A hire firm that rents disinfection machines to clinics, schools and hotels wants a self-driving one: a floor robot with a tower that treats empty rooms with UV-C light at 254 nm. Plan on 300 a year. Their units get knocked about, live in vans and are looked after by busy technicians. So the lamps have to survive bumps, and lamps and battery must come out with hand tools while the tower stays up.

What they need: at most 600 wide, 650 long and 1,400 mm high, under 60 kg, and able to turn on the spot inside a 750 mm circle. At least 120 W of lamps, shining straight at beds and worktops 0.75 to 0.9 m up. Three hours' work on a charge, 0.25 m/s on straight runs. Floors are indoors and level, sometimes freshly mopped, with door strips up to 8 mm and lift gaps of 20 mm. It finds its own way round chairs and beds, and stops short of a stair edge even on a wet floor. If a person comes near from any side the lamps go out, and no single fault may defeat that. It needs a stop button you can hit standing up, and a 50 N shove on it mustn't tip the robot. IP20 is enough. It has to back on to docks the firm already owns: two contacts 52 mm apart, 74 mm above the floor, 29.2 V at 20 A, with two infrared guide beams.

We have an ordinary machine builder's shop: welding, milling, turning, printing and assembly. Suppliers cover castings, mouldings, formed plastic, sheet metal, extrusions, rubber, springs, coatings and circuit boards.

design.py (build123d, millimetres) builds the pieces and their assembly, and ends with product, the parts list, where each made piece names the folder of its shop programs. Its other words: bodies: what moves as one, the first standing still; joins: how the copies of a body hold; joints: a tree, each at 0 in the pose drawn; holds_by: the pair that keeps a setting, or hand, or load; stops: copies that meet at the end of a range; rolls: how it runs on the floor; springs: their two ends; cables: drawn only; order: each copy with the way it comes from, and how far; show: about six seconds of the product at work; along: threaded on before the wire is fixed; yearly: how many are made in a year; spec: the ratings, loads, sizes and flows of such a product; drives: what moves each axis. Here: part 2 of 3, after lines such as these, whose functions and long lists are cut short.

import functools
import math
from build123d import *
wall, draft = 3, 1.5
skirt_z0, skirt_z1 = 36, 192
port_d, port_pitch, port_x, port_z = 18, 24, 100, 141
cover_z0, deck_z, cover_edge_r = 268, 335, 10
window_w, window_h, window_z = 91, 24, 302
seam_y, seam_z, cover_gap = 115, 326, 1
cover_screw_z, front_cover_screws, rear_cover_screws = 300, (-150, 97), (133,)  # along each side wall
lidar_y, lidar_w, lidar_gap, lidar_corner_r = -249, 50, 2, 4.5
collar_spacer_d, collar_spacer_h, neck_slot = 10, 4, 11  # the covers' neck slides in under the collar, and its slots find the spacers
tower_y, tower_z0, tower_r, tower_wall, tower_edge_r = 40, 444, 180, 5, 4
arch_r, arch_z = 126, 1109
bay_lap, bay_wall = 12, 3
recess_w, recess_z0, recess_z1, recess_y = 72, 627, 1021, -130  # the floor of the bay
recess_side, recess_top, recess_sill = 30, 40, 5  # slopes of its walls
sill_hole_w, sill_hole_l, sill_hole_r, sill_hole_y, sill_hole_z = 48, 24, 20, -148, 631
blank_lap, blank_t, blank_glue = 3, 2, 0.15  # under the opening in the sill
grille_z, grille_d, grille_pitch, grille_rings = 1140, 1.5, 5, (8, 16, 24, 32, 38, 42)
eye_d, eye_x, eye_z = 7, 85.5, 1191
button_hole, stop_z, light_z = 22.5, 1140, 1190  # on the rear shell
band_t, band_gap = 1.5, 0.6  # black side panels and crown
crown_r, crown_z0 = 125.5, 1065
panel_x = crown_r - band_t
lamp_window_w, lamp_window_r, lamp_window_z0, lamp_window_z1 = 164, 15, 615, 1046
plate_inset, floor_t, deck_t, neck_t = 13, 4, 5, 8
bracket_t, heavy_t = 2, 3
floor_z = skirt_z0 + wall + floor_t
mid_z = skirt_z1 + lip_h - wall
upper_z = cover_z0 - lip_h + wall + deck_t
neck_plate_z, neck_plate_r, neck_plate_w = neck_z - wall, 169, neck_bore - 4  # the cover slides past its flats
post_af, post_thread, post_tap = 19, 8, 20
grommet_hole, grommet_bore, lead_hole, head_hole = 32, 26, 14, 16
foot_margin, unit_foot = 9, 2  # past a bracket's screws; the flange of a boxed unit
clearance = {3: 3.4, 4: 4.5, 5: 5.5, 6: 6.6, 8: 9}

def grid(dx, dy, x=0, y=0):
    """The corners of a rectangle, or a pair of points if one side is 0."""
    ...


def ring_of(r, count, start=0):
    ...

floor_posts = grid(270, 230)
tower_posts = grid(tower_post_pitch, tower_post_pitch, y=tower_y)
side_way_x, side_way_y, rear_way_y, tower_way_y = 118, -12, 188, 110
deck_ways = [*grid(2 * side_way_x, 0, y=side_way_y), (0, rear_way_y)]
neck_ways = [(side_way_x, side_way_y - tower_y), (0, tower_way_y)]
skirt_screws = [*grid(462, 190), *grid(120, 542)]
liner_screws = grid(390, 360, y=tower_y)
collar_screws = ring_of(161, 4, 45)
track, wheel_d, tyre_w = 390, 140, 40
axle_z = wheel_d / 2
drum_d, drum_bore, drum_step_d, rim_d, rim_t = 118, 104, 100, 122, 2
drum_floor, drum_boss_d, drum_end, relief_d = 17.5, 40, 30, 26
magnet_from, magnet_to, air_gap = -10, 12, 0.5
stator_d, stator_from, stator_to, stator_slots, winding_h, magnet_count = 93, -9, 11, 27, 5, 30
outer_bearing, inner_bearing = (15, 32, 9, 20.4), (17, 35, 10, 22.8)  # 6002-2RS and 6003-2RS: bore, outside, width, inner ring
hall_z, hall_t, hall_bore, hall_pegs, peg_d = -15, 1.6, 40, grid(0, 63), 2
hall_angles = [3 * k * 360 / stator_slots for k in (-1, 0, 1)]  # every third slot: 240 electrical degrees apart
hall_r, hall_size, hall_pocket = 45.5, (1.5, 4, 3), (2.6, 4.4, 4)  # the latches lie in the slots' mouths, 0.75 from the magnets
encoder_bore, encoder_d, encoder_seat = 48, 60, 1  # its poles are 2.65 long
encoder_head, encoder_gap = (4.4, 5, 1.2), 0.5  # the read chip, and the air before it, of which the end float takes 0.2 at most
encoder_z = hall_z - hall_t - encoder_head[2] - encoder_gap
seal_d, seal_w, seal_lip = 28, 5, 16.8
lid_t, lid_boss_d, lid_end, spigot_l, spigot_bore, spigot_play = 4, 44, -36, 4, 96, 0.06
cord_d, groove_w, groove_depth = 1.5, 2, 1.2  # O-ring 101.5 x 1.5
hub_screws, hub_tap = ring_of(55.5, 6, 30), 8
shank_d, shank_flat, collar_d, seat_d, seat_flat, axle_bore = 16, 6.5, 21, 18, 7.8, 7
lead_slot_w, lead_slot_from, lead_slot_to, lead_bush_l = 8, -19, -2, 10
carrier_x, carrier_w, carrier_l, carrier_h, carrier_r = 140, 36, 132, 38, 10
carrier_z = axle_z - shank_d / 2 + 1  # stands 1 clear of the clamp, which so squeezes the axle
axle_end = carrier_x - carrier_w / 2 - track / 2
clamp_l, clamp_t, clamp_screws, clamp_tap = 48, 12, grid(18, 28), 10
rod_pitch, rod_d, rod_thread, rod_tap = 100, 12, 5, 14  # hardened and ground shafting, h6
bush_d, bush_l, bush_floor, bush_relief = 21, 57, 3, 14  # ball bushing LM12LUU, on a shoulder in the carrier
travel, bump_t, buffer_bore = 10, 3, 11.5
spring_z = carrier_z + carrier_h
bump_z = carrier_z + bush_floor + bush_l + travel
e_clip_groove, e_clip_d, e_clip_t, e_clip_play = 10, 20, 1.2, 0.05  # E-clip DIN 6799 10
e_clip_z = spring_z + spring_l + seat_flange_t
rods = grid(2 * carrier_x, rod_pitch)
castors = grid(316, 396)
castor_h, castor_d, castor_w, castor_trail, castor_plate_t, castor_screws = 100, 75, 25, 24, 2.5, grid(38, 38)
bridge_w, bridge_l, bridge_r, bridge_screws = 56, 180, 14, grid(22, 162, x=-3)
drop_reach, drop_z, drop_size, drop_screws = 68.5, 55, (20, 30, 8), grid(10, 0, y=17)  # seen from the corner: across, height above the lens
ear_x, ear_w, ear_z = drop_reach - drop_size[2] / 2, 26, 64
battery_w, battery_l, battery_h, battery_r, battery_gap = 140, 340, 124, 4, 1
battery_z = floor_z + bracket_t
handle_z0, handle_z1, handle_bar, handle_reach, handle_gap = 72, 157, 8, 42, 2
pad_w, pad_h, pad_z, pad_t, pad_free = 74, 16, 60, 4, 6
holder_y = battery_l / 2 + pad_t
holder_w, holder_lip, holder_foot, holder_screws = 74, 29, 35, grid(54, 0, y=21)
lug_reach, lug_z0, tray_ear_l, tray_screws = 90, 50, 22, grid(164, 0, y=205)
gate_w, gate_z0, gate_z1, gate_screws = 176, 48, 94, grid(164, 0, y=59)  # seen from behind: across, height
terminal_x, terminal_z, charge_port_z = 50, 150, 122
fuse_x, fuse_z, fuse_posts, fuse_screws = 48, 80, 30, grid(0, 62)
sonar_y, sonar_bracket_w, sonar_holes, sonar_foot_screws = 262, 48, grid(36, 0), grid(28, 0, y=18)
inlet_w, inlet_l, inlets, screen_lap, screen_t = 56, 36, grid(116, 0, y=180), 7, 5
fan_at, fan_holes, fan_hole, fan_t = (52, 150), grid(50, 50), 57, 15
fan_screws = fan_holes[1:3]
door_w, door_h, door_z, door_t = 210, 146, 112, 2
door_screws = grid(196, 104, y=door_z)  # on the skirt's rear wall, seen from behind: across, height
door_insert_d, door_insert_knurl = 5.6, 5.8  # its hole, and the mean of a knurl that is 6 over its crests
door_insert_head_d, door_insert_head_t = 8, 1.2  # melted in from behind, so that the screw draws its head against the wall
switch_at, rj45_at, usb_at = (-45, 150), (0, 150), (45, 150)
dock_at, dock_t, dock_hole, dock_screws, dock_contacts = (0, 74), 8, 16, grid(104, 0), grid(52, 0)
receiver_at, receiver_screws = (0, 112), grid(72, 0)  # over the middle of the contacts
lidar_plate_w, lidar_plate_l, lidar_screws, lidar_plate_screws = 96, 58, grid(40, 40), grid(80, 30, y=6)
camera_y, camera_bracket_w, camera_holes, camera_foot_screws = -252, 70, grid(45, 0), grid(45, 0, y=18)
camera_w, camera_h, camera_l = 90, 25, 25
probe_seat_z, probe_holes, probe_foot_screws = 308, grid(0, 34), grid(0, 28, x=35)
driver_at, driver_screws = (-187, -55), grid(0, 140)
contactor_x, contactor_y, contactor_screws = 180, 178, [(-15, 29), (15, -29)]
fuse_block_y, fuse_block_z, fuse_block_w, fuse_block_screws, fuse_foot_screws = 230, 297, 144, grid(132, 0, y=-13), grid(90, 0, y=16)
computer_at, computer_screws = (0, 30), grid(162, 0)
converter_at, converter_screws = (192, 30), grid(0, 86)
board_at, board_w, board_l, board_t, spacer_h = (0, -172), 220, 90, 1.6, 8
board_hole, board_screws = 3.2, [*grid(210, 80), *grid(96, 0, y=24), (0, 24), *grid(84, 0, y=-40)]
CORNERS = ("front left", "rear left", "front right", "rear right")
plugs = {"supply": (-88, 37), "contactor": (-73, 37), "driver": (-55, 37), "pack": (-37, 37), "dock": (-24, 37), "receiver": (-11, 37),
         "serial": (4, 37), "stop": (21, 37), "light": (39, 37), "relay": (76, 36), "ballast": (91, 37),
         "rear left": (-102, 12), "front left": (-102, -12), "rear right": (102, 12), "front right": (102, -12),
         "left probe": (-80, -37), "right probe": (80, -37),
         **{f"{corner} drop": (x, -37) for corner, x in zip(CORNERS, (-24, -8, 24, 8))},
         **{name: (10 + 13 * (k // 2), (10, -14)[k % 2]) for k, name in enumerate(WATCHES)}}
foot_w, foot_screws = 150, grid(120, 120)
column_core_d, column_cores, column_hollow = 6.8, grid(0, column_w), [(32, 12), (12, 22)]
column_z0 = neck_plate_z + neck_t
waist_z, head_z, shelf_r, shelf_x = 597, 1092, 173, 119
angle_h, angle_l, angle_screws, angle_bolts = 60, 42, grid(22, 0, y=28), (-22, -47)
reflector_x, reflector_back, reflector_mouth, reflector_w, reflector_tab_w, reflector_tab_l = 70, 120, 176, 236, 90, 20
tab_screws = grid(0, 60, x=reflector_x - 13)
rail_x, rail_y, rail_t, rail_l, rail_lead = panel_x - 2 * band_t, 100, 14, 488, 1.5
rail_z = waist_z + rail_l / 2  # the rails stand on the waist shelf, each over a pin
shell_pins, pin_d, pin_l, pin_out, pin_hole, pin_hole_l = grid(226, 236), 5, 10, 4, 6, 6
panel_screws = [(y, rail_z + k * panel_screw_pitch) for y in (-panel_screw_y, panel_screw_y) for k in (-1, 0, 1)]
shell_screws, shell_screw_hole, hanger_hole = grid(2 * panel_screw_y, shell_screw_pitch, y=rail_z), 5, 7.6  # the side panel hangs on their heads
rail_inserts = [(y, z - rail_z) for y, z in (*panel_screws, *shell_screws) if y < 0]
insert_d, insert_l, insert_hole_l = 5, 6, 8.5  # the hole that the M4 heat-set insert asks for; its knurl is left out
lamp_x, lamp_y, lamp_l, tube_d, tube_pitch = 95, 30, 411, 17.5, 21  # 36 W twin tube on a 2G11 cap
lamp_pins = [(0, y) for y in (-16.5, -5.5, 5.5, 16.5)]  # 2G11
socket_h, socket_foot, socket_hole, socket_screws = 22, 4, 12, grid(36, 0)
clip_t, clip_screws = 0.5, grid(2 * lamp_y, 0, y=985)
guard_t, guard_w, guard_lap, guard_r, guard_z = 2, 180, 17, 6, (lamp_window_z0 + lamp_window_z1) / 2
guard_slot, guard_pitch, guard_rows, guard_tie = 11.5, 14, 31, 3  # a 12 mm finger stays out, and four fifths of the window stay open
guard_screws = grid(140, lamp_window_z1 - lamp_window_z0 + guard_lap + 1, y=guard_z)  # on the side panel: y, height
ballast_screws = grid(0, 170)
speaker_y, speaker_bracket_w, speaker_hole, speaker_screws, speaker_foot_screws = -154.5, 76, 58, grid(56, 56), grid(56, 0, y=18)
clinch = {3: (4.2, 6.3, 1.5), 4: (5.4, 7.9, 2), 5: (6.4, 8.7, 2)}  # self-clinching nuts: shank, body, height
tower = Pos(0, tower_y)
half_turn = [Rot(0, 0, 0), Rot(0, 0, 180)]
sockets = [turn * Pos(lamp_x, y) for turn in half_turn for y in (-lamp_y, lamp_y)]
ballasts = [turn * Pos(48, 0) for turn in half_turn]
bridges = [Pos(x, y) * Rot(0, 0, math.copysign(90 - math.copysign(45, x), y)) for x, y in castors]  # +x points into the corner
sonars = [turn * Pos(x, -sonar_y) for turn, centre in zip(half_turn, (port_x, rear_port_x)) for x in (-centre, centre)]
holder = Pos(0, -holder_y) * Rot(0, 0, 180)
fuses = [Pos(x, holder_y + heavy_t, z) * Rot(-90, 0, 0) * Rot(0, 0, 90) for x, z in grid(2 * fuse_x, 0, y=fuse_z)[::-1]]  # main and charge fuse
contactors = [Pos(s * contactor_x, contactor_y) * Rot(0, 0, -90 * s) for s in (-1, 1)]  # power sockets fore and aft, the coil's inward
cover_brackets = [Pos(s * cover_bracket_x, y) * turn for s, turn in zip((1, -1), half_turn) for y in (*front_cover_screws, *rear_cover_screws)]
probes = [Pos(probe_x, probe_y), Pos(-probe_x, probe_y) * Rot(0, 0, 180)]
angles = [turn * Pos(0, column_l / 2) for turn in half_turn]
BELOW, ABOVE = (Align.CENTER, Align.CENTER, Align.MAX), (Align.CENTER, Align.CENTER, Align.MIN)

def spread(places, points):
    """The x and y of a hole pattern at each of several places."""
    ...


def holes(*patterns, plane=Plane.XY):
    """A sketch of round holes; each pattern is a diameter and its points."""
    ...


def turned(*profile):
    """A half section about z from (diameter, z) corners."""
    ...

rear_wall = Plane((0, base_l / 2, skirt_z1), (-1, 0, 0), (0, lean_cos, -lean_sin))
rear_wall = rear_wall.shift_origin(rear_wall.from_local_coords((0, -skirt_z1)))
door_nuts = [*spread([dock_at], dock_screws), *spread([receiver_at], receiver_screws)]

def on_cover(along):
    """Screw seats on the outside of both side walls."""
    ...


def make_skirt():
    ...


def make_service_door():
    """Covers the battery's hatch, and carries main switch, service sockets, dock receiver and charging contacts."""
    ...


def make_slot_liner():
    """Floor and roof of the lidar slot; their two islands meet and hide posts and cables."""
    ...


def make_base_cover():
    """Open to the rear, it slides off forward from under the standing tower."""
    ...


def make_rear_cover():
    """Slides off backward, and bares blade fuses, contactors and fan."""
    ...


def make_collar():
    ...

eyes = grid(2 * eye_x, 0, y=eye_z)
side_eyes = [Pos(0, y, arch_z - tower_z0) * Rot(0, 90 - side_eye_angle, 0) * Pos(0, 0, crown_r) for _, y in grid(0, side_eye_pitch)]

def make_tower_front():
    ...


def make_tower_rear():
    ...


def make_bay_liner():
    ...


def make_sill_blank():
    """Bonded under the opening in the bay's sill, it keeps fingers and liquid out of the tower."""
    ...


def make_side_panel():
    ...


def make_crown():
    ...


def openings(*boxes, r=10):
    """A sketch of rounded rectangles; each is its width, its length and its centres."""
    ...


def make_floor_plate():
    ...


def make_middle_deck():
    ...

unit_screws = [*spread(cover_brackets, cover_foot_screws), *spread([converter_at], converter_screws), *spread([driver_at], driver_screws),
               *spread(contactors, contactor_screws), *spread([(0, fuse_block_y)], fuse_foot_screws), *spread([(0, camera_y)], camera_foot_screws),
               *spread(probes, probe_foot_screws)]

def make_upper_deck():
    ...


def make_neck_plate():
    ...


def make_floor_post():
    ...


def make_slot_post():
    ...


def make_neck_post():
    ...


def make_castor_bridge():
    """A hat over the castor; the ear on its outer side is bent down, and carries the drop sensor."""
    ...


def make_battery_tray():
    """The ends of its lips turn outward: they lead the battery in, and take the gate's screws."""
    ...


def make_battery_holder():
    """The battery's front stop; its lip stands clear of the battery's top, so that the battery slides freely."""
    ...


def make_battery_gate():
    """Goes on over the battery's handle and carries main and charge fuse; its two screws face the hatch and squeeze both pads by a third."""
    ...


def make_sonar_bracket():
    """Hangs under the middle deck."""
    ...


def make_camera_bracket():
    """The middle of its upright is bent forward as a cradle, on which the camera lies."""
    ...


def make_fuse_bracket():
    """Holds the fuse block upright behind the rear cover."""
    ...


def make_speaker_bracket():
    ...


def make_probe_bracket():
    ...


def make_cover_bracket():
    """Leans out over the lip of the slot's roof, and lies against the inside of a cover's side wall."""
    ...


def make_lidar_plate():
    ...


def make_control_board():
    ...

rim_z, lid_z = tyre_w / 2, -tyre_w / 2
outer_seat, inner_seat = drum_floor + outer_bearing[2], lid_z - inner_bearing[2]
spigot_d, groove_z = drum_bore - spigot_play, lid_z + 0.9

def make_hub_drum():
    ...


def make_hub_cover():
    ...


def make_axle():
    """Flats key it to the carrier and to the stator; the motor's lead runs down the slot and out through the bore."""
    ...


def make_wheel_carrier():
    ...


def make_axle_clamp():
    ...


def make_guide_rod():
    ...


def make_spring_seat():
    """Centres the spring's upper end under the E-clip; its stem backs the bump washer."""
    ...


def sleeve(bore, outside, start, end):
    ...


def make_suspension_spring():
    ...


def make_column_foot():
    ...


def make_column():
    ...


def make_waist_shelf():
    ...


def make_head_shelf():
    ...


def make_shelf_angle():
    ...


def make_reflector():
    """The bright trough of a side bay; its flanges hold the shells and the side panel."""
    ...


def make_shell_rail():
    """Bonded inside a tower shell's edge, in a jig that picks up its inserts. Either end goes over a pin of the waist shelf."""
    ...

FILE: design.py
def make_lamp_guard():
    """A grille over the side panel's window, x along the lamps; a tie runs in front of each lamp. It comes off from outside."""
    length = lamp_window_z1 - lamp_window_z0 + 2 * guard_lap
    outer = lamp_window_w / 2 - lamp_y - guard_tie / 2
    with BuildPart() as part:
        with BuildSketch():
            RectangleRounded(length, guard_w, guard_r)
            for y, width in ((0, 2 * lamp_y - guard_tie), *((way * (lamp_window_w - outer) / 2, outer) for way in (-1, 1))):
                with Locations((0, y)), GridLocations(guard_pitch, 0, guard_rows, 1):
                    RectangleRounded(guard_slot, width, 2, mode=Mode.SUBTRACT)
        extrude(amount=guard_t)
        extrude(holes((clearance[4], [(z - guard_z, y) for y, z in guard_screws])), guard_t, mode=Mode.SUBTRACT)
    return part.part


# ---------------------------------------------------------------- bought parts

FLANGED, KNURLED = "ISO7380-2", "DIN464"


@functools.cache
def screw(designation):
    """ISO 4762 cap screws, ISO 7380 button heads, ISO 7380-2 button heads with a flange, and DIN 464 thumb screws with a socket."""
    kind, size = designation.split()
    d, length = map(float, size[1:].split("x"))
    if kind == "ISO4762":
        head, high = {3: 5.5, 4: 7, 5: 8.5, 6: 10, 8: 13}[d], d
        crest, key = [(head, 0), (head, 0.9 * high), (0.9 * head, high)], 0.28 * head
    elif kind == KNURLED:
        head, high, neck = 4 * d, 2.375 * d, 1.5 * d
        crest, key = [(head / 2, 0), (head / 2, neck), (head, neck), (head, high - 0.4), (head - 0.8, high)], 0.43 * d
    else:
        head, high = {3: 5.7, 4: 7.6, 5: 9.5, 6: 10.5, 8: 14}[d], 0.55 * d
        rim = [(2.35 * d, 0), (2.35 * d, 0.2 * d)] if kind == FLANGED else [(head, 0), (head, 0.15 * high)]
        crest, key = [*rim, (0.9 * head, 0.4 * high), (0.7 * head, 0.75 * high), (0.45 * head, high)], 0.2 * head
    with BuildPart() as part:
        revolve(turned((0, -length), (0.8 * d, -length), (d, 0.1 * d - length), (d, 0), *crest, (0, high)), Axis.Z)
        with BuildSketch(Plane.XY.offset(high)):
            RegularPolygon(key, 6)
        extrude(amount=-0.55 * high, mode=Mode.SUBTRACT)
    return part.part


def make_e_clip():
    jaw = [(0, 4.3), (4.2, 4.3), (9, 5), (9, 11), (11, 11)]
    with BuildPart() as part:
        add(sleeve(e_clip_groove, e_clip_d, 0, e_clip_t))
        with BuildSketch():
            Polygon(*[(x, -y) for x, y in jaw], *jaw[::-1], align=None)
        extrude(amount=e_clip_t, mode=Mode.SUBTRACT)
    return part.part


def make_shell_pin():
    """ISO 2338, m6."""
    with BuildPart() as part:
        Cylinder(pin_d / 2, pin_l, align=ABOVE)
        chamfer(part.edges().filter_by(GeomType.CIRCLE), 0.5)
    return part.part


def make_guide_bush():
    """Ball bushing LM12LUU, with a wiper at each end; its bore is drawn at the cage, without the balls"""
    with BuildPart() as part:
        add(sleeve(rod_d + 0.06, bush_d - 0.02, 0, bush_l))
        for z in (5.5, bush_l - 6.8):
            add(sleeve(bush_d - 1, bush_d + 1, z, z + 1.3), mode=Mode.SUBTRACT)
    return part.part


def make_door_insert():
    back = -wall - door_insert_head_t
    with BuildPart() as part:
        revolve(turned((4, 0), (door_insert_d, 0), (door_insert_knurl, -0.5), (door_insert_knurl, -wall), (door_insert_head_d, -wall),
                       (door_insert_head_d, back), (4, back)), Axis.Z)
    return part.part


def make_lock_nut():
    """ISO 7040 M6."""
    with BuildPart() as part:
        with BuildSketch():
            RegularPolygon(5, 6, major_radius=False)
        extrude(amount=5.2)
        Cylinder(4.5, 7, align=ABOVE)
        Hole(3)
    return part.part


def clinch_nut(d):
    shank, body, high = clinch[d]
    with BuildPart() as part:
        revolve(turned((d, -0.9), (shank, -0.9), (shank, 0), (body, 0), (body, high), (d, high)), Axis.Z)
    return part.part


def unit(size, plugs=(), foot=None, bolts=(), bolt=4, r=3):
    """A boxed unit standing on z = 0: its case, its sockets (centre and size) and its foot (size) with bolt holes."""
    with BuildPart() as part:
        extrude(openings((*size[:2], [(0, 0)]), r=r), size[2])
        for centre, box in plugs:
            with Locations(centre):
                Box(*box)
        if foot:
            extrude(openings((*foot[:2], [(0, 0)]), r=2), foot[2])
            extrude(holes((clearance[bolt], bolts)), foot[2], mode=Mode.SUBTRACT)
    return part.part


def make_battery():
    with BuildPart() as part:
        Box(battery_w, battery_l, battery_h, align=ABOVE)
        fillet(part.edges(), battery_r)
        with Locations(*[(x, battery_l / 2 + 4, z - battery_z) for x, z in (*grid(2 * terminal_x, 0, y=terminal_z), (-terminal_x, charge_port_z))]):
            Box(20, 12, 18)
        with Locations((terminal_x, battery_l / 2 + 4, charge_port_z - battery_z)):  # data socket
            Box(16, 12, 10)
        with BuildSketch(Plane.YZ):  # handle
            with Locations((battery_l / 2, (handle_z0 + handle_z1) / 2 - battery_z)):
                RectangleRounded(2 * handle_reach, handle_z1 - handle_z0, 2 * handle_bar)
                RectangleRounded(2 * (handle_reach - handle_bar), handle_z1 - handle_z0 - 2 * handle_bar, handle_bar, mode=Mode.SUBTRACT)
        extrude(amount=handle_bar / 2, both=True)
    return part.part


def make_fuse_holder():
    return unit((24, 54, 20), [((x, y, 22), (12, 12, 6)) for x, y in grid(0, fuse_posts)], (16, 74, unit_foot), fuse_screws)


def make_fuse_block():
    outlets = [((x, -25, 8), (w, 12, 12)) for x, w in ((-40, 16), (0, 24), (40, 16))] + [((x, 12, 8), (6, 16, 12)) for x in (-59, 59)]
    return unit((116, 40, 34), outlets + [((x, 0, 35), (5, 19, 8)) for x in range(-45, 46, 18)], (fuse_block_w, 40, unit_foot), fuse_block_screws)


def make_contactor():
    return unit((50, 44, 55), [((x, 0, 16), (6, 20, 12)) for x in (-26, 26)] + [((0, -23, 42), (10, 6, 6))], (44, 68, unit_foot), contactor_screws)


def make_motor_driver():
    outlets = [((x, -63, 18), (14, 6, 14)) for x in (-12, 12)] + [((0, 63, 16), (20, 6, 12)), ((48.5, -30, 22), (6, 12, 6))]
    return unit((97, 126, 31), outlets + [((0, y, 32), (80, 2, 6)) for y in range(-48, 49, 8)], (97, 152, unit_foot), driver_screws)


def make_computer():
    front, rear = [(0, 27), (45, 38)], [(-45, 36), (-20, 26), (20, 26)]
    outlets = [((x, y, z), (16, 8, 10)) for y, row in ((-55, front), (55, rear))
               for x, z in row] + [((70, y, z), (8, 10, 10)) for y, z in ((-48, 36), (40, 17))]
    with BuildPart() as part:
        add(unit((140, 110, 44), outlets + [((x, 0, 45), (3, 100, 6)) for x in range(-48, 49, 8)], (174, 110, unit_foot), computer_screws))
        with Locations(*[(x, 40, 44) for x in (-60, 60)]):  # Wi-Fi aerials
            Cylinder(4, 55, align=ABOVE)
    return part.part


def make_converter():
    outlets = [((-29, y, 17), (6, 12, 8)) for y in (0, 20)] + [((-18, 38, 9), (8, 6, 6))]
    return unit((56, 74, 30), outlets + [((x, 0, 31), (2, 66, 4)) for x in range(-21, 22, 7)], (24, 98, unit_foot), converter_screws)


def make_ballast():
    outlets = [((-21, y, 16), (6, 12, 8)) for y in (-lamp_y, lamp_y)] + [((0, way * y, 31), (w, 8, 6)) for way in (-1, 1) for y, w in ((60, 14), (75, 8))]
    return unit((40, 160, 30), outlets, (16, 180, unit_foot), ballast_screws)


def make_drop_sensor():
    """Lies with its side on z = 0, and looks along -y from its lens at y = 0."""
    w, length, t = drop_size
    with BuildPart() as part:
        extrude(openings((w, length - 1, [(0, (length + 1) / 2)]), r=2), t)
        extrude(holes((6, [(0, t / 2)]), plane=Plane.XZ), -1)
        extrude(holes((clearance[3], drop_screws)), t, mode=Mode.SUBTRACT)
    return part.part


def make_dock_receiver():
    """Two eyes, on either side of a web, tell the dock's left beam from its right; two outer ones find the dock from the side."""
    with BuildPart() as part:
        add(unit((60, 22, 6), foot=(84, 22, unit_foot), bolts=receiver_screws))
        Cylinder(dock_hole / 2 - 1, 12, align=BELOW)
        extrude(holes((5, [(x, 0) for x in (-24, -3.5, 3.5, 24)]), plane=Plane.XY.offset(6)), -3, mode=Mode.SUBTRACT)
    return part.part


def make_sonar():
    """Looks along -y from its back at y = 0."""
    with BuildPart() as part:
        with Locations((0, -6, 0)):
            Box(50, 12, 24)
            Box(58, 6, 10)
        extrude(holes((16, grid(port_pitch, 0)), plane=Plane.XZ), 22)
        extrude(holes((3, sonar_holes), plane=Plane.XZ), 6, mode=Mode.SUBTRACT)
    return part.part


def make_camera():
    with BuildPart() as part:
        with BuildSketch(Plane.XZ):
            SlotOverall(camera_w, camera_h)
        extrude(amount=camera_l)
        with Locations((camera_w / 2, -camera_l / 2, 0)):
            Box(8, 10, 6)
        extrude(holes((8, [(x, 0) for x in (-32, -17, 3, 32)]), plane=Plane.XZ.offset(camera_l)), -1, mode=Mode.SUBTRACT)
        extrude(holes((3, camera_holes), plane=Plane.XZ), 6, mode=Mode.SUBTRACT)
    return part.part


def make_lidar():
    with BuildPart() as part:
        add(unit((lidar_w, lidar_w, 35), r=4))
        revolve(turned((0, 35), (46, 35), (46, 38), (44, 38), (39, 62), (42, 62), (42, 68), (38, 70), (0, 70)), Axis.Z)
        Cylinder(5, 5, align=BELOW)
        extrude(holes((3, lidar_screws)), 6, mode=Mode.SUBTRACT)
    return part.part


def make_range_probe():
    with BuildPart() as part:
        extrude(openings((24, 44, [(0, 0)]), r=4), 2)
        Cylinder(10, deck_z - wall - cover_gap - probe_seat_z, align=ABOVE)
        Cylinder(6, 8, align=BELOW)
        extrude(holes((clearance[3], probe_holes)), 2, mode=Mode.SUBTRACT)
    return part.part


def make_person_sensor():
    """Its lens is at z = 0; the board behind it reaches along +x."""
    with BuildPart() as part:
        Cylinder(eye_d / 2 - 0.05, 16, align=BELOW)
        with Locations((6.5, 0, -16)):
            Box(20, 14, 5, align=BELOW)
    return part.part


def panel_device(*head, depth):
    """A device for a 22 mm panel hole: head above z = 0, thread M22 x 1.5 and body below."""
    with BuildPart() as part:
        revolve(turned((0, -depth), (20, -depth), (20, -16), (22, -16), (22, 0), *head), Axis.Z)
    return part.part


def make_stop_button():
    return panel_device((29, 0), (29, 7), (20, 9), (20, 14), (40, 14), (40, 20), (35, 24), (22, 26), (0, 26.5), depth=45)


def make_status_light():
    return panel_device((29, 0), (29, 4), (24, 5), (22, 9), (14, 12), (0, 13), depth=45)


def make_main_switch():
    return panel_device((28, 0), (28, 2), (25, 3), (18, 3), (18, 5), (0, 5), depth=42)


def service_socket(w, h):
    with BuildPart() as part:
        add(panel_device((27, 0), (27, 3), (0, 3), depth=34))
        with Locations((0, 0, 3)):
            Box(w, h, 12, align=BELOW, mode=Mode.SUBTRACT)
    return part.part


def make_dock_block():
    with BuildPart() as part:
        extrude(openings((118, 26, [(0, 0)]), r=8), dock_t)
        Cylinder(dock_hole / 2 - 1, 12, align=BELOW)
        extrude(holes((clearance[4], dock_screws)), dock_t, mode=Mode.SUBTRACT)
        extrude(Pos(0, 0, 5) * openings((32, 18, dock_contacts), r=3), 3, mode=Mode.SUBTRACT)
    return part.part


def make_fan():
    """Blows along +z."""
    with BuildPart() as part:
        extrude(openings((60, 60, [(0, 0)]), r=4), fan_t)
        extrude(holes((fan_hole, [(0, 0)]), (4.3, fan_holes)), fan_t, mode=Mode.SUBTRACT)
        with Locations((0, 0, 1)):
            Cylinder(13, fan_t - 1, align=ABOVE)
        with Locations((0, 0, fan_t - 1)):
            Box(58, 3, 2)
        with Locations((0, 0, 7)), PolarLocations(19, 7):
            Box(16, 13, 1, rotation=(35, 0, 0))
    return part.part


def make_speaker():
    with BuildPart() as part:
        extrude(openings((66, 66, [(0, 0)]), r=4), 2)
        revolve(turned((0, 2), (56, 2), (36, 14), (36, 25), (0, 25)), Axis.Z)
        revolve(turned((0, 0), (52, 0), (18, 9), (0, 6)), Axis.Z, mode=Mode.SUBTRACT)
        extrude(holes((clearance[3], speaker_screws)), 2, mode=Mode.SUBTRACT)
    return part.part


def make_speaker_gasket():
    """As the front shell squeezes it, by 26 to 40%."""
    with BuildPart() as part:
        add(sleeve(62, 70, -bracket_t - 25, -bracket_t))
        with Locations((0, 0, -speaker_y)):
            Cylinder(tower_r - tower_wall, 80, rotation=(90, 0, 0), mode=Mode.INTERSECT)
    return part.part


def make_lamp_socket():
    with BuildPart() as part:
        add(unit((26, 46, socket_h), foot=(44, 10, socket_foot), bolts=socket_screws, bolt=3))
        extrude(holes((2.3, lamp_pins), plane=Plane.XY.offset(socket_h)), -8, mode=Mode.SUBTRACT)
    return part.part


def make_lamp():
    with BuildPart() as part:
        extrude(openings((24, 44, [(0, 0)]), r=6), 30)
        extrude(holes((tube_d, grid(0, tube_pitch))), lamp_l)
        fillet(part.edges().group_by(Axis.Z)[-1], 4)
        with Locations((0, 0, lamp_l - 15)):
            Cylinder(4, tube_pitch, rotation=(90, 0, 0))
        extrude(holes((2.3, lamp_pins)), -7)
    return part.part


def make_lamp_clip():
    t, reach, grip = clip_t, lamp_x - reflector_x, 5.5
    root = tube_pitch / 2 + math.sqrt((tube_d / 2) ** 2 - grip ** 2)
    with BuildPart() as part:
        with BuildSketch():
            SlotCenterToCenter(tube_pitch, tube_d + 2 * t, rotation=90)
            Rectangle(2 * grip, 2 * reach, mode=Mode.INTERSECT)
            with Locations((-reach, 0)):
                Rectangle(reach - grip + 0.5, 2 * (root + t), align=(Align.MIN, Align.CENTER))
            with Locations((t - reach, 0)):
                Rectangle(2 * reach, 2 * root, align=(Align.MIN, Align.CENTER), mode=Mode.SUBTRACT)
            SlotCenterToCenter(tube_pitch, tube_d, rotation=90, mode=Mode.SUBTRACT)
        extrude(amount=6, both=True)
        extrude(holes((clearance[3], [(0, 0)]), plane=Plane.YZ), -reach, mode=Mode.SUBTRACT)
    return part.part


def make_board_spacer():
    with BuildPart() as part:
        with BuildSketch():
            RegularPolygon(2.75, 6, major_radius=False)
        extrude(amount=spacer_h)
        Cylinder(1.5, deck_t, align=BELOW)
        with Locations((0, 0, spacer_h)):
            Hole(1.5, 6)
    return part.part


def grommet(t):
    flange = grommet_hole + 5
    with BuildPart() as part:
        revolve(turned((grommet_bore, -2), (flange, -2), (flange, 0), (grommet_hole, 0), (grommet_hole, t), (flange, t), (flange, t + 2),
                       (grommet_bore, t + 2)), Axis.Z)
    return part.part


def make_castor_plate():
    with BuildPart() as part:
        extrude(openings((bridge_w, bridge_w, [(0, 0)]), r=5), -castor_plate_t)
        Cylinder(18, 7, align=BELOW)
        extrude(holes((clearance[5], castor_screws)), -castor_plate_t, mode=Mode.SUBTRACT)
    return part.part


def make_castor_fork():
    hub = (castor_trail, castor_d / 2 - castor_h)
    with BuildPart() as part:
        with BuildSketch(Plane.YZ) as cheek:
            Polygon((-16, -12), (hub[0] - 9, hub[1] - 7), (hub[0] + 9, hub[1] - 7), (hub[0] + 9, hub[1] + 6), (16, -12), align=None)
        extrude(amount=castor_w / 2 + 3, both=True)
        with Locations((0, 0, -14.5)):
            Box(castor_w + 1, 100, castor_h, align=BELOW, mode=Mode.SUBTRACT)
        with Locations((0, 0, -7)):
            Cylinder(21, 5, align=BELOW)
        extrude(holes((6, [hub]), plane=Plane.YZ), castor_w / 2 + 4, both=True)
    return part.part


def make_castor_wheel():
    with BuildPart() as part:
        Cylinder(castor_d / 2, castor_w)
        fillet(part.edges().filter_by(GeomType.CIRCLE), 4)
        Hole(3.03)
    return part.part


def make_tyre():
    with BuildPart() as part:
        add(sleeve(drum_d, wheel_d, lid_z, rim_z))
        fillet(part.edges().filter_by(GeomType.CIRCLE).group_by(SortBy.RADIUS)[-1], 6)
        for z in (-7, 7):
            add(sleeve(wheel_d - 4, wheel_d + 1, z - 1, z + 1), mode=Mode.SUBTRACT)
    return part.part


def stator_slot_sketch():
    with BuildSketch() as sketch:
        with PolarLocations(40.25, stator_slots):
            Rectangle(8.5, 4.4)
    return sketch.sketch


def make_stator():
    with BuildPart() as part:
        revolve(turned((0, 0), (60, 0), (60, hall_z), (66, hall_z), (66, stator_from), (stator_d, stator_from), (stator_d, stator_to), (60, stator_to),
                       (60, 4), (28, 4), (28, 14), (0, 14)), Axis.Z)
        extrude(stator_slot_sketch(), 20, both=True, mode=Mode.SUBTRACT)
        with PolarLocations(stator_d / 2 - 1, stator_slots):
            Box(4, 1.5, 40, mode=Mode.SUBTRACT)
        with Locations(*[Rot(0, 0, angle) * Pos(hall_r, 0, stator_from) for angle in hall_angles]):
            Box(*hall_pocket, align=ABOVE, mode=Mode.SUBTRACT)
        extrude(holes((peg_d, hall_pegs), plane=Plane.XY.offset(hall_z)), -hall_t)
        with Locations((20, 0, 0)):  # terminal for the lead
            Box(6, 10, 10, align=BELOW)
        with BuildSketch():
            Circle(seat_d / 2 + 0.02)
            with Locations((seat_flat + 0.02, 0)):
                Rectangle(5, seat_d, align=(Align.MIN, Align.CENTER), mode=Mode.SUBTRACT)
        extrude(amount=20, mode=Mode.SUBTRACT)
    return part.part


def make_hall_board():
    """Sits on the stator's two pegs. Three Hall latches reach over the end winding into the slots' mouths; the encoder's head lies on its back."""
    with BuildPart() as part:
        add(sleeve(hall_bore, stator_d, hall_z - hall_t, hall_z))
        extrude(holes((peg_d + 0.1, hall_pegs), plane=Plane.XY.offset(hall_z)), -hall_t, mode=Mode.SUBTRACT)
        with Locations(*[Rot(0, 0, angle) * Pos(hall_r, 0, stator_from + 0.5) for angle in hall_angles]):
            Box(*hall_size, align=ABOVE)
            Box(0.4, 3, stator_from + 0.5 - hall_z, align=BELOW)
        with Locations((-(encoder_bore + encoder_d) / 4, 0, hall_z - hall_t)):
            Box(*encoder_head, align=BELOW)
    return part.part


def make_winding():
    with BuildPart() as part:
        extrude(Pos(0, 0, stator_from) * stator_slot_sketch(), stator_to - stator_from)
        for z, way in ((stator_from, -1), (stator_to, 1)):
            add(sleeve(70, 89, z, z + way * (winding_h - 2)))
            with Locations((0, 0, z + way * (winding_h - 1))), PolarLocations(40, stator_slots, 180 / stator_slots):
                Box(9, 6.5, 2)
    return part.part


def make_magnet_ring():
    with BuildPart() as part:
        add(sleeve(stator_d + 2 * air_gap, drum_bore - 0.1, magnet_from, magnet_to))
        with PolarLocations(stator_d / 2 + air_gap, magnet_count):
            Box(5, 0.8, 40, mode=Mode.SUBTRACT)
    return part.part


def inner_ring(bearing):
    return sleeve(bearing[0], bearing[3], 0, bearing[2])


def outer_ring(bearing):
    """With its balls and its two seals."""
    _, outside, width, race = bearing
    with BuildPart() as part:
        revolve(turned((race + 0.6, 0.3), (outside - 5, 0.3), (outside - 5, 0), (outside, 0), (outside, width), (outside - 5, width),
                       (outside - 5, width - 0.3), (race + 0.6, width - 0.3)), Axis.Z)
    return part.part


# ---------------------------------------------------------------- places

UP, DOWN, BACK, RIGHT, LEFT = Rot(0, 0, 0), Rot(180, 0, 0), Rot(-90, 0, 0), Rot(0, 90, 0), Rot(0, -90, 0)  # where a part's +z points


def at(points, z, facing=UP, on=(UP,)):
    """Places at one height for a hole pattern, repeated on each of several places."""
    return [(p if isinstance(p, Location) else Pos(*p)) * Pos(x, y, z) * facing for p in on for x, y in points]


ORIGIN = [(0, 0)]
hubs = [turn * Plane((track / 2, 0, axle_z), (0, 0, 1), (1, 0, 0)).location for turn in half_turn]
carriers = [turn * Pos(carrier_x, 0, carrier_z) for turn in half_turn]
guides = at(grid(0, rod_pitch), -carrier_z, on=carriers)
sides = [tower * turn for turn in half_turn]
shells = [side * Pos(0, 0, tower_z0) for side in sides]
rails = [side * Pos(0, 0, rail_z) * flip for side in sides for flip in (UP, Rot(0, 180, 0))]
rear = rear_wall.location
door = rear * Pos(0, 0, door_t)
fuse_block = Pos(0, fuse_block_y, fuse_block_z) * BACK
sill = tower * Pos(0, recess_y, recess_z0) * Rot(recess_sill, 0, 0)
drop_sensors = at([(ear_x, 0)], drop_z, Plane.YZ.location, bridges)
tower_sockets, tower_ballasts, tower_angles = ([tower * p for p in places] for places in (sockets, ballasts, angles))
eye_y = math.sqrt(tower_r ** 2 - (eye_x + eye_d / 2) ** 2)
person_sensors = [side * Plane((x, -eye_y, z), (-x, 0, arch_z - z), (0, -1, 0)).location for side in sides for x, z in eyes]
person_sensors += [shell * eye * Rot(0, 0, 90) for shell in shells for eye in side_eyes]
stop_button, status_light = (tower * Pos(0, tower_r, z) * BACK for z in (stop_z, light_z))
nut_seat = tower_r - math.sqrt((tower_r - tower_wall) ** 2 - 14 ** 2)
speaker = tower * Pos(0, speaker_y, grille_z) * BACK
plate_under, mid_under, upper_under, head_top = floor_z - floor_t, mid_z - deck_t, upper_z - deck_t, head_z + deck_t
board_z, collar_z = upper_z + spacer_h, neck_plate_z + collar_spacer_h
clamp_z = axle_z - shank_d / 2 - clamp_t
grommets = [*at(deck_ways, mid_under), *at(deck_ways, upper_under), *(tower * Pos(0, tower_way_y, z) for z in (waist_z - deck_t, head_z))]
inserts = [rail * Pos(rail_x, *p) * RIGHT for rail in rails for p in rail_inserts]
cover_nuts = at(ORIGIN, -wall - bracket_t, DOWN, on_cover((*front_cover_screws, *rear_cover_screws)))
bracket_nuts = [*at(probe_holes, probe_seat_z - bracket_t, DOWN, probes), *at(speaker_screws, -bracket_t, DOWN, [speaker])]
angle_bolt_seats = [[p * Pos(0, heavy_t, waist_z - deck_t + z) * BACK for z in angle_bolts] for p in tower_angles]
ring_nuts = [*at([switch_at, rj45_at, usb_at], 0, on=[rear]), *at(ORIGIN, -nut_seat, on=[stop_button, status_light])]


def on_side(points, x, facing=RIGHT):
    return [side * Pos(x, y, z) * facing for side in sides for y, z in points]


# Every screw comes with a thread-locking patch; those that go into inserts or bear on ABS are tightened to 0.5 N m.
fasteners = {
    "Castor screw": ("ISO7380 M5x8", at(castor_screws, castor_h - castor_plate_t, DOWN, bridges)),
    "Bridge screw": ("ISO4762 M4x8", at(bridge_screws, floor_z + heavy_t, on=bridges)),
    "Hub screw": ("ISO7380 M3x10", at(hub_screws, lid_z - lid_t, DOWN, hubs)),
    "Clamp screw": ("ISO7380 M5x20", at(clamp_screws, clamp_z - carrier_z, DOWN, carriers)),
    "Lower rod screw": (f"{FLANGED} M5x12", at(rods, plate_under, DOWN)),
    "Upper rod screw": (f"{FLANGED} M5x12", at(rods, mid_z)),
    "Lower post screw": ("ISO7380 M8x20", at(floor_posts, plate_under, DOWN)),
    "Upper post screw": ("ISO4762 M8x20", at(floor_posts, mid_z)),
    "Slot post screw": ("ISO4762 M8x20", at(tower_posts, mid_under, DOWN)),
    "Neck screw": ("ISO4762 M8x25", at(tower_posts, neck_plate_z)),
    "Holder screw": ("ISO4762 M4x10", at(holder_screws, battery_z + heavy_t, on=[holder])),
    "Tray screw": ("ISO7380 M4x6", at(tray_screws, battery_z)),
    "Gate screw": ("ISO4762 M4x12", [Pos(x, holder_y + heavy_t, z) * BACK for x, z in gate_screws]),
    "Fuse screw": ("ISO7380 M4x6", at(fuse_screws, unit_foot, on=fuses)),

    "Drop sensor screw": ("ISO7380 M3x12", at(drop_screws, drop_size[2], on=drop_sensors)),
    "Sonar screw": ("ISO7380 M3x6", [p * Pos(x, bracket_t, port_z) * BACK for p in sonars for x, _ in sonar_holes]),
    "Sonar foot screw": ("ISO7380 M4x6", at(sonar_foot_screws, mid_under - bracket_t, DOWN, sonars)),
    "Skirt screw": (f"{FLANGED} M4x8", at(skirt_screws, skirt_z0, DOWN)),
    "Door screw": ("ISO7380 M4x6", at(door_screws, 0, on=[door])),
    "Cover screw": (f"{FLANGED} M4x8", on_cover(front_cover_screws)),
    "Rear cover screw": (f"{FLANGED} M4x8", on_cover(rear_cover_screws)),
    "Fuse block screw": ("ISO7380 M4x8", at(fuse_block_screws, unit_foot, on=[fuse_block])),
    "Dock screw": ("ISO7380 M4x12", at(spread([dock_at], dock_screws), dock_t, on=[door])),
    "Receiver screw": ("ISO7380 M4x6", at(spread([receiver_at], receiver_screws), unit_foot, on=[door])),
    "Lidar screw": ("ISO7380 M3x6", at(lidar_screws, mid_under - bracket_t, DOWN, [(0, lidar_y)])),
    "Lidar plate screw": ("ISO7380 M4x6", at(lidar_plate_screws, mid_under - bracket_t, DOWN, [(0, lidar_y)])),
    "Lower liner screw": (f"{FLANGED} M4x8", at(liner_screws, mid_z + wall)),
    "Upper liner screw": (f"{FLANGED} M4x8", at(liner_screws, upper_under - wall, DOWN)),
    "Deck unit screw": ("ISO7380 M4x6", at(unit_screws, upper_z + unit_foot)),
    "Computer screw": (f"{KNURLED} M4x8", at(computer_screws, upper_z + unit_foot, on=[computer_at])),
    "Fan screw": (f"{KNURLED} M4x20", at(fan_screws, upper_z + fan_t, on=[fan_at])),
    "Camera screw": ("ISO7380 M3x5", [Pos(x, camera_y + bracket_t, window_z) * BACK for x, _ in camera_holes]),
    "Probe screw": ("ISO7380 M3x6", at(probe_holes, probe_seat_z + unit_foot, on=probes)),
    "Board screw": ("ISO7380 M3x6", at(board_screws, board_z + board_t, on=[board_at])),
    "Collar screw": (f"{FLANGED} M4x16", at(collar_screws, collar_z + wall, on=[tower])),
    "Column foot screw": ("ISO4762 M8x25", at(column_cores, neck_plate_z, DOWN, [tower])),
    "Column head screw": ("ISO4762 M8x20", at(column_cores, head_top, on=[tower])),
    "Tower bolt": ("ISO4762 M8x16", at(foot_screws, column_z0, on=[tower])),
    "Angle bolt": ("ISO4762 M6x100", angle_bolt_seats[0]),
    "Shelf screw": ("ISO4762 M5x10", at(angle_screws, waist_z, on=tower_angles)),
    "Ballast screw": ("ISO7380 M4x6", at(ballast_screws, waist_z - deck_t - unit_foot, DOWN, tower_ballasts)),
    "Socket screw": ("ISO7380 M3x8", at(socket_screws, waist_z + socket_foot, on=tower_sockets)),
    "Lower tab screw": ("ISO7380 M4x6", at(tab_screws, waist_z + band_t, on=sides)),
    "Upper tab screw": ("ISO7380 M4x10", at(tab_screws, head_top, on=sides)),
    "Clip screw": ("ISO7380 M3x4", on_side(clip_screws, reflector_x + clip_t)),
    "Speaker foot screw": ("ISO7380 M4x8", at(spread([(0, speaker_y)], speaker_foot_screws), head_top + bracket_t, on=[tower])),
    "Speaker screw": ("ISO7380 M3x6", at(speaker_screws, unit_foot, on=[speaker])),
    "Shell screw": ("ISO4762 M4x8", on_side(shell_screws, rail_x + band_t)),
    "Panel screw": (f"{FLANGED} M4x8", on_side([p for p in panel_screws if p[1] < crown_z0], panel_x)),
    "Crown screw": (f"{FLANGED} M4x10", on_side([p for p in panel_screws if p[1] > crown_z0], crown_r)),
    "Guard screw": ("ISO7380 M4x6", on_side(guard_screws, panel_x + guard_t)),
}


def placed(piece, places):
    return [place * piece for place in places]


def screws(name):
    designation, places = fasteners[name]
    return placed(screw(designation), places)


if __name__ == "__main__":
    assembly = Compound(children=[
        Location((0, 0, plate_under)) * make_floor_plate(),  # Floor plate-1
        Location((0, 0, mid_under)) * make_middle_deck(),  # Middle deck-1
        Location((0, 0, upper_under)) * make_upper_deck(),  # Upper deck-1
        Location((0, tower_y, neck_plate_z - neck_t)) * make_neck_plate(),  # Neck plate-1
        *placed(make_floor_post(), at(floor_posts, floor_z)),  # Floor post
        *placed(make_slot_post(), at(tower_posts, mid_z)),  # Slot post
        *placed(make_neck_post(), at(tower_posts, upper_z)),  # Neck post
        *placed(Cylinder(post_thread / 2, 35, align=BELOW), at(tower_posts, upper_z + 15)),  # Post stud
        *placed(grommet(deck_t), grommets),  # Grommet
        *placed(grommet(neck_t), at(neck_ways, neck_plate_z - neck_t, on=[tower])),  # Neck grommet

        Location((0, 0, skirt_z0)) * make_skirt(),  # Skirt-1
        *placed(make_door_insert(), at(door_screws, 0, on=[rear])),  # Door insert
        rear * make_service_door(),  # Service door-1
        *placed(make_slot_liner(), [Pos(0, 0, mid_z), Pos(0, 0, upper_under) * Rot(0, 180, 0)]),  # Slot liner
        Location((0, 0, cover_z0)) * make_base_cover(),  # Base cover-1
        Location((0, 0, cover_z0)) * make_rear_cover(),  # Rear cover-1
        *placed(make_cover_bracket(), at(ORIGIN, upper_z, on=cover_brackets)),  # Cover bracket
        *placed(clinch_nut(4), cover_nuts),  # Cover nut
        Location((0, tower_y, collar_z)) * make_collar(),  # Collar-1
        *placed(sleeve(clearance[4], collar_spacer_d, 0, collar_spacer_h), at(collar_screws, neck_plate_z, on=[tower])),  # Collar spacer
        shells[0] * make_tower_front(),  # Tower front-1
        shells[1] * make_tower_rear(),  # Tower rear-1
        shells[0] * make_bay_liner(),  # Bay liner-1
        sill * Pos(0, sill_hole_y - recess_y, -bay_wall - blank_glue - blank_t) * make_sill_blank(),  # Sill blank-1
        shells[0] * make_crown(),  # Crown-1
        *placed(make_side_panel(), shells),  # Side panel
        *placed(make_shell_rail(), rails),  # Shell rail
        *placed(sleeve(4, insert_d, -insert_l, 0), inserts),  # Rail insert
        *placed(make_shell_pin(), at(shell_pins, waist_z + pin_out - pin_l, on=[tower])),  # Shell pin

        *placed(make_castor_bridge(), at(ORIGIN, floor_z, on=bridges)),  # Castor bridge
        *placed(clinch_nut(5), at(castor_screws, castor_h + heavy_t, on=bridges)),  # Castor nut
        *placed(make_castor_plate(), at(ORIGIN, castor_h, on=bridges)),  # Castor plate
        *placed(make_castor_fork(), at(castors, castor_h)),  # Castor fork
        *placed(make_castor_wheel(), at([(0, castor_trail)], castor_d / 2, RIGHT, castors)),  # Castor wheel

        *placed(make_guide_rod(), at(ORIGIN, floor_z, on=guides)),  # Guide rod
        *placed(sleeve(buffer_bore, 22, floor_z, carrier_z - travel), guides),  # Droop buffer
        *placed(sleeve(buffer_bore, 20, 0, bump_t), at(ORIGIN, bump_z, on=guides)),  # Bump washer
        *placed(make_suspension_spring(), at(ORIGIN, spring_z, on=guides)),  # Suspension spring
        *placed(make_spring_seat(), at(ORIGIN, bump_z + bump_t, on=guides)),  # Spring seat
        *placed(make_e_clip(), at(ORIGIN, e_clip_z, on=guides)),  # E-clip
        *placed(make_guide_bush(), at(ORIGIN, carrier_z + bush_floor, on=guides)),  # Guide bush
        *placed(make_wheel_carrier(), carriers),  # Wheel carrier
        *placed(make_axle_clamp(), at(ORIGIN, clamp_z - carrier_z, on=carriers)),  # Axle clamp
        *placed(make_axle(), hubs),  # Axle
        *placed(sleeve(5, axle_bore + 0.2, axle_end, axle_end + lead_bush_l), hubs),  # Lead bush
        *placed(make_stator(), hubs),  # Stator
        *placed(make_winding(), hubs),  # Winding
        *placed(make_hall_board(), hubs),  # Hall board
        *placed(sleeve(encoder_bore, encoder_d, lid_z, encoder_z), hubs),  # Encoder ring
        *placed(make_magnet_ring(), hubs),  # Magnet ring
        *placed(make_hub_drum(), hubs),  # Hub drum
        *placed(make_hub_cover(), hubs),  # Hub cover
        *placed(make_tyre(), hubs),  # Tyre
        *placed(inner_ring(outer_bearing), at(ORIGIN, drum_floor, on=hubs)),  # Drum bearing inner ring
        *placed(outer_ring(outer_bearing), at(ORIGIN, drum_floor, on=hubs)),  # Drum bearing outer ring
        *placed(inner_ring(inner_bearing), at(ORIGIN, inner_seat, on=hubs)),  # Cover bearing inner ring
        *placed(outer_ring(inner_bearing), at(ORIGIN, inner_seat, on=hubs)),  # Cover bearing outer ring
        *placed(sleeve(seal_lip, seal_d, lid_end, lid_end + seal_w), hubs),  # Shaft seal
        *placed(Torus(51.5, cord_d / 2), at(ORIGIN, groove_z + groove_w / 2, on=hubs)),  # Cover O-ring

        Location((0, 0, floor_z)) * make_battery_tray(),  # Battery tray-1
        Location((0, 0, battery_z)) * make_battery(),  # Battery-1
        holder * Pos(0, 0, battery_z) * make_battery_holder(),  # Battery holder-1
        Location((0, holder_y, 0)) * make_battery_gate(),  # Battery gate-1
        *placed(clinch_nut(4), [Pos(x, holder_y - bracket_t, z) * DOWN * BACK for x, z in gate_screws]),  # Gate nut
        *placed(unit((pad_w, pad_h, pad_free)), [turn * Pos(0, -holder_y, pad_z) * BACK for turn in half_turn]),  # Battery pad
        fuses[0] * make_fuse_holder(),  # Main fuse-1
        fuses[1] * make_fuse_holder(),  # Charge fuse-1
        *placed(unit((inlet_w + 2 * screen_lap, inlet_l + 2 * screen_lap, screen_t)), at(inlets, mid_under - screen_t)),  # Dust screen
        *placed(make_drop_sensor(), drop_sensors),  # Drop sensor
        *placed(make_sonar_bracket(), at(ORIGIN, mid_under, Rot(0, 180, 0), sonars)),  # Sonar bracket
        *placed(make_sonar(), at(ORIGIN, port_z, on=sonars)),  # Sonar
        door * Pos(*switch_at) * make_main_switch(),  # Main switch-1
        door * Pos(*rj45_at) * service_socket(11.9, 8.4),  # Network socket-1
        door * Pos(*usb_at) * service_socket(12.5, 5.1),  # USB socket-1
        door * Pos(*dock_at) * make_dock_block(),  # Dock block-1
        *placed(unit((32, 18, 5)), at(spread([dock_at], dock_contacts), 5, on=[door])),  # Charging contact
        door * Pos(*receiver_at) * make_dock_receiver(),  # Dock receiver-1
        *placed(clinch_nut(4), at(door_nuts, 0, DOWN, [rear])),  # Dock nut
        *placed(sleeve(22, 28, -5, 0), ring_nuts),  # Ring nut
        Location((0, lidar_y, mid_under - bracket_t)) * make_lidar_plate(),  # Lidar plate-1
        Location((0, lidar_y, mid_under)) * make_lidar(),  # Lidar-1
        Location((*driver_at, upper_z)) * make_motor_driver(),  # Motor driver-1
        contactors[0] * Pos(0, 0, upper_z) * make_contactor(),  # Drive contactor-1
        contactors[1] * Pos(0, 0, upper_z) * make_contactor(),  # Lamp relay-1
        Location((0, fuse_block_y, upper_z)) * make_fuse_bracket(),  # Fuse bracket-1
        *placed(clinch_nut(4), at(fuse_block_screws, -bracket_t, DOWN, [fuse_block])),  # Fuse block nut
        fuse_block * make_fuse_block(),  # Fuse block-1
        Location((*computer_at, upper_z)) * make_computer(),  # Computer-1
        Location((*converter_at, upper_z)) * make_converter(),  # Converter-1
        Location((*fan_at, upper_z)) * make_fan(),  # Fan-1
        *placed(make_board_spacer(), at(board_screws, upper_z, on=[board_at])),  # Board spacer
        Location((*board_at, board_z)) * make_control_board(),  # Control board-1
        Location((0, camera_y, upper_z)) * make_camera_bracket(),  # Camera bracket-1
        Location((0, camera_y, window_z)) * make_camera(),  # Depth camera-1
        *placed(make_probe_bracket(), at(ORIGIN, upper_z, on=probes)),  # Probe bracket
        *placed(make_range_probe(), at(ORIGIN, probe_seat_z, on=probes)),  # Range probe
        *placed(clinch_nut(3), bracket_nuts),  # Bracket nut

        Location((0, tower_y, neck_plate_z)) * make_column_foot(),  # Column foot-1
        Location((0, tower_y, column_z0)) * make_column(),  # Column-1
        *placed(make_lock_nut(), angle_bolt_seats[1]),  # Angle nut
        *placed(make_shelf_angle(), at(ORIGIN, waist_z - deck_t, on=tower_angles)),  # Shelf angle
        *placed(clinch_nut(5), at(angle_screws, waist_z - deck_t - heavy_t, DOWN, tower_angles)),  # Shelf nut
        Location((0, tower_y, waist_z - deck_t)) * make_waist_shelf(),  # Waist shelf-1
        Location((0, tower_y, head_z)) * make_head_shelf(),  # Head shelf-1
        *placed(make_ballast(), at(ORIGIN, waist_z - deck_t, Rot(0, 180, 0), tower_ballasts)),  # Ballast
        *placed(make_lamp_socket(), at(ORIGIN, waist_z, on=tower_sockets)),  # Lamp socket
        *placed(make_reflector(), at(ORIGIN, waist_z, on=sides)),  # Reflector
        *placed(clinch_nut(4), at(tab_screws, head_z - band_t, DOWN, sides)),  # Tab nut
        *placed(clinch_nut(3), on_side(clip_screws, reflector_x - band_t, LEFT)),  # Clip nut
        *placed(make_lamp_clip(), at(ORIGIN, clip_screws[0][1], on=tower_sockets)),  # Lamp clip
        *placed(make_lamp(), at(ORIGIN, waist_z + socket_h, on=tower_sockets)),  # UV lamp
        *placed(make_lamp_guard(), on_side([(0, guard_z)], panel_x)),  # Lamp guard
        *placed(clinch_nut(4), on_side(guard_screws, panel_x - band_t, LEFT)),  # Guard nut
        Location((0, tower_y + speaker_y, head_top)) * make_speaker_bracket(),  # Speaker bracket-1
        speaker * make_speaker(),  # Speaker-1
        speaker * make_speaker_gasket(),  # Speaker gasket-1
        *placed(make_person_sensor(), person_sensors),  # Person sensor
        stop_button * make_stop_button(),  # Stop button-1
        status_light * make_status_light(),  # Status light-1

        *screws("Castor screw"),  # Castor screw
        *screws("Bridge screw"),  # Bridge screw
        *screws("Hub screw"),  # Hub screw
        *screws("Clamp screw"),  # Clamp screw
        *screws("Lower rod screw"),  # Lower rod screw
        *screws("Upper rod screw"),  # Upper rod screw
        *screws("Lower post screw"),  # Lower post screw
        *screws("Upper post screw"),  # Upper post screw
        *screws("Slot post screw"),  # Slot post screw
        *screws("Neck screw"),  # Neck screw
        *screws("Holder screw"),  # Holder screw
        *screws("Tray screw"),  # Tray screw
        *screws("Gate screw"),  # Gate screw
        *screws("Fuse screw"),  # Fuse screw
        *screws("Drop sensor screw"),  # Drop sensor screw
        *screws("Sonar screw"),  # Sonar screw
        *screws("Sonar foot screw"),  # Sonar foot screw
        *screws("Skirt screw"),  # Skirt screw
        *screws("Door screw"),  # Door screw
        *screws("Cover screw"),  # Cover screw
        *screws("Rear cover screw"),  # Rear cover screw
        *screws("Fuse block screw"),  # Fuse block screw
        *screws("Dock screw"),  # Dock screw
        *screws("Receiver screw"),  # Receiver screw
        *screws("Lidar screw"),  # Lidar screw
        *screws("Lidar plate screw"),  # Lidar plate screw
        *screws("Lower liner screw"),  # Lower liner screw
        *screws("Upper liner screw"),  # Upper liner screw
        *screws("Deck unit screw"),  # Deck unit screw
        *screws("Computer screw"),  # Computer screw
        *screws("Fan screw"),  # Fan screw
        *screws("Camera screw"),  # Camera screw
        *screws("Probe screw"),  # Probe screw
        *screws("Board screw"),  # Board screw
        *screws("Collar screw"),  # Collar screw
        *screws("Column foot screw"),  # Column foot screw
        *screws("Column head screw"),  # Column head screw
        *screws("Tower bolt"),  # Tower bolt
        *screws("Angle bolt"),  # Angle bolt
        *screws("Shelf screw"),  # Shelf screw
        *screws("Ballast screw"),  # Ballast screw
        *screws("Socket screw"),  # Socket screw
        *screws("Lower tab screw"),  # Lower tab screw
        *screws("Upper tab screw"),  # Upper tab screw
        *screws("Clip screw"),  # Clip screw
        *screws("Speaker foot screw"),  # Speaker foot screw
        *screws("Speaker screw"),  # Speaker screw
        *screws("Shell screw"),  # Shell screw
        *screws("Panel screw"),  # Panel screw
        *screws("Crown screw"),  # Crown screw
        *screws("Guard screw"),  # Guard screw
    ])


# ---------------------------------------------------------------- wiring

def lead(d, *corners, finish="black rubber", sprung=None):
    """A cable through corners, each rounded to a little over three diameters. sprung: the body that carries its first four corners."""
    corners = [c.position if isinstance(c, Location) else Vector(c) for c in corners]
    ways = [(b - a).normalized() for a, b in zip(corners, corners[1:])]
    through = [(corners[0], ways[0])]
    for corner, before, after in zip(corners[1:], ways, ways[1:]):
        reach = 3.25 * d * math.tan(math.radians(before.get_angle(after)) / 2)
        through += [(corner - before * reach, before), (corner + after * reach, after)]
    through.append((corners[-1], ways[-1]))
    return {"d": d, "finish": finish,
            "through": [[sprung if sprung and k < 7 else "frame", [round(v, 2) for v in p], [round(v, 4) for v in way]] for k, (p, way) in enumerate(through)]}


def rising(slot, z0, z1, side=1):
    """A straight run through a side cable way; slot is its place in the bore."""
    return [(side * (side_way_x + slot[0]), side_way_y + slot[1], z) for z in (z0, z1)]


def into_plug(name, z):
    x, y = spread([board_at], [plugs[name]])[0]
    return [(x, y, z), (x, y, board_z + board_t)]


def from_door(place, depth, run, rise=0):
    return [door * Pos(place[0], place[1] + rise, -depth), door * Pos(place[0], place[1] + rise, -depth - run)]


def into_fuse(k, post, run):
    """To the inner (1) or outer (-1) post of the main (0) or charge (1) fuse."""
    return [fuses[k] * Pos(0, post * (-1) ** k * fuse_posts / 2, 25 + reach) for reach in (run, 0)]


def from_battery(x, z, run):
    return [(x, battery_l / 2 + 10 + reach, z) for reach in (0, run)]


def into_block(x, y):
    return [(x, y, fuse_block_z + 26), (x, fuse_block_y + 2, fuse_block_z + 26)]


def up_to_block(x):
    return [(x, rear_way_y, 170), *into_block(x, rear_way_y)]


def from_hub(k, z):
    """A motor's lead: out through the axle, in a loop for the suspension's travel, and up to a height in the side cable way."""
    s = SIDES[k][1]
    return [hubs[k] * Pos(17, 0, -6.5), hubs[k] * Pos(0, 0, -6.5), (s * 103, 0, axle_z), (s * 103, 0, 100), (s * 108, 26, 124), *rising((7, 3), 152, z, s)]


def from_drop(corner):
    return [drop_sensors[CORNERS.index(corner)] * Pos(0, height, drop_size[2] / 2) for height in (drop_size[1], 105)]


def into_driver(x):
    """Over the driver, and round its front end into a motor's socket."""
    return [(driver_at[0] + x, driver_at[1] + y, upper_z + z) for y, z in ((-10, 51), (-106, 51), (-106, 18), (-66, 18))]


def to_contactor(s):
    """From the fuse block in a slack bow to a contactor's rear socket; it runs straight for 23 and more out of both, a plug's length and stroke."""
    y = fuse_block_y + 8
    return [(s * x, v, power_z) for x, v in ((62, y), (96, y), (126, y + 17), (contactor_x, y + 17), (contactor_x, contactor_y + 29))]


def from_coil(s):
    return [(s * x, contactor_y, upper_z + 42) for x in (contactor_x - 26, 118)]


def forward(s, z, plug):
    """Along the lane between computer and posts, and down into a socket of the board."""
    return [(s * 80, 155, z), (s * 80, -80, z), *into_plug(plug, z)]


def up_tower(plug, z, slot, top):
    """From the board up to a height in the tower; slot is its place in the cable ways, where the hindmost lead comes in lowest."""
    x, y = slot
    return [*into_plug(plug, z)[::-1], (x, 90, 365 - 2 * y), (x, way_y + y, 365 - 2 * y), (x, way_y + y, top)]


SIDES = (("right", 1), ("left", -1))
RED, GREY, BLUE = "red rubber", "grey rubber", "blue rubber"
power_z, lead_z, way_y = upper_z + 16, waist_z - deck_t - 16, tower_y + tower_way_y
ballast_in, ballast_out, enable_in, enable_out = ([p * Pos(0, y, waist_z - deck_t - 34) for p in tower_ballasts] for y in (-60, 60, -75, 75))
watch_slots = [ring_of(9.5, 8, 22.5)[k] for k in (5, 6, 1, 2, 7, 0, 3, 4)]
watch_heights = (302, 302, 338, 338, 338, 330, 326, 310)

# Rails and circuits
# - 25.6 V from the LiFePO4 pack, 15 A in use and 25 A at most: main fuse 30 A, main switch and fuse block, on 6 mm2 single cores.
#   The pack reports its charge, current and temperature on RS-485.
# - Charging, 29.2 V, 20 A: the dock's contacts, charge fuse 25 A, and the pack's one-way port, so that the bare contacts are dead.
#   The robot backs along the line between the dock's two infrared beams, which the receiver over the contacts sees all the way,
#   and stops when the contacts' sense lead lights an optocoupler on the board.
# - Drive rail, 25.6 V, fused 20 A (8 A peak a motor): drive contactor, two-channel servo driver, and one lead to each hub
#   with three phases and the Hall and encoder lines. The contactor's lead also precharges the driver through a transistor and 100 ohm, 9 W;
#   the controller gives up if the driver's supply hasn't risen after 1 s. With DRIVE_ON and precharge off, the driver is disabled and dead.
#   The driver brakes; without supply it shorts the phases. The robot is for level floors, and has no parking brake.
# - Lamp rail, 25.6 V, 7 A, fused 10 A: lamp relay, two ballasts in a chain, and a four-core lead to each 2G11 socket.
# - 12 V, 5 A from the converter, fused 5 A: the fan, and the computer, which feeds and reads lidar and camera and drives the speaker.
# - 25.6 V, fused 1 A, and 5 V, 1 A on the control board: both coils, the status light, drop and person sensors, and on a biased RS-485 bus
#   the driver, the pack, the dock receiver, four sonars and two range probes, each on its own lead; an RS-232 line joins the computer.
# - Drop sensors, three cores each: one that loses the floor, its supply or its lead trips the driver's quick stop through a gate, within 20 ms.
#   The controller holds travel to 0.3 m/s, and to 0.15 for the first 200 mm after a turn or reversal, while a castor may lead.
#   On a wet floor of friction 0.3 the drive wheels brake with 1.5 m/s2: it stops in 36 of the 72 mm, and in 11 of the 24.
# - Stop button, two normally closed contacts: the first feeds both coils and the precharge, the second holds a latch that enables driver and
#   ballasts, so that either one alone stops drives and lamps. Only a press on the status light sets that latch again.
#   The controller reads both, and the mirror contact of each contactor.
# - Person sensors, three cores and one input each: front, rear and both lamp sides are each watched by one of channel A and one of channel B.
#   Each channel has its own supply and gate; an alarm or a broken core in either takes away the ballasts' enable and unlatches the lamp relay.
#   Before each run the controller restarts one channel, then the other, then the drop sensors, and must see each input low while its sensor
#   has supply and is starting: an output that is stuck, or a core pinched to its feed or to the other channel, fails this.
# - Each socket on the board is of a kind of its own, but for those of the bus, of the drop and of the person sensors, each set being wired alike.
# Air comes in by the wheel wells, passes the dust screens, the island and the fan, and leaves past the ballasts by the tower's vents.
# Leads are tied to posts and column; those to the hubs, the gate, the door, the tower's shells and the crown have slack and a keyed plug in line.
# Ties and plugs in line are left out
cables = [
    lead(5, *from_battery(terminal_x + 5, terminal_z - 5, 40), *into_fuse(0, -1, 18), finish=RED),
    lead(5, *from_door(switch_at, 42, 20, -6), *into_fuse(0, 1, 27), finish=RED),
    lead(5, *from_door(switch_at, 42, 30, 6), *up_to_block(7.5), finish=RED),
    lead(5, *from_battery(-terminal_x, terminal_z, 26), *up_to_block(-7.5)),
    lead(4.5, *from_door(dock_at, 12, 25, -3), *into_fuse(1, 1, 22), finish=RED),
    lead(4.5, *from_battery(-terminal_x - 5, charge_port_z, 40), *into_fuse(1, -1, 18), finish=RED),
    lead(4.5, *from_door(dock_at, 12, 20, 3), *from_battery(5 - terminal_x, charge_port_z, 30)[::-1]),
    lead(3, *from_battery(terminal_x - 5, charge_port_z, 24), (7, rear_way_y - 7, 166), (7, rear_way_y - 7, 336), *forward(-1, 336, "pack"), finish=GREY),
    lead(2.5, *from_door((dock_at[0] - 5, dock_at[1]), 12, 24), (-7, 232, 140), (-7, rear_way_y - 7, 162), (-7, rear_way_y - 7, 330),
         *forward(-1, 330, "dock"), finish=GREY),
    lead(3, *from_door(receiver_at, 12, 24), (-14, 226, 184), (-7, rear_way_y + 7, 184), (-7, rear_way_y + 7, 310),
         *forward(-1, 324, "receiver"), finish=GREY),
    lead(7, *to_contactor(-1)),
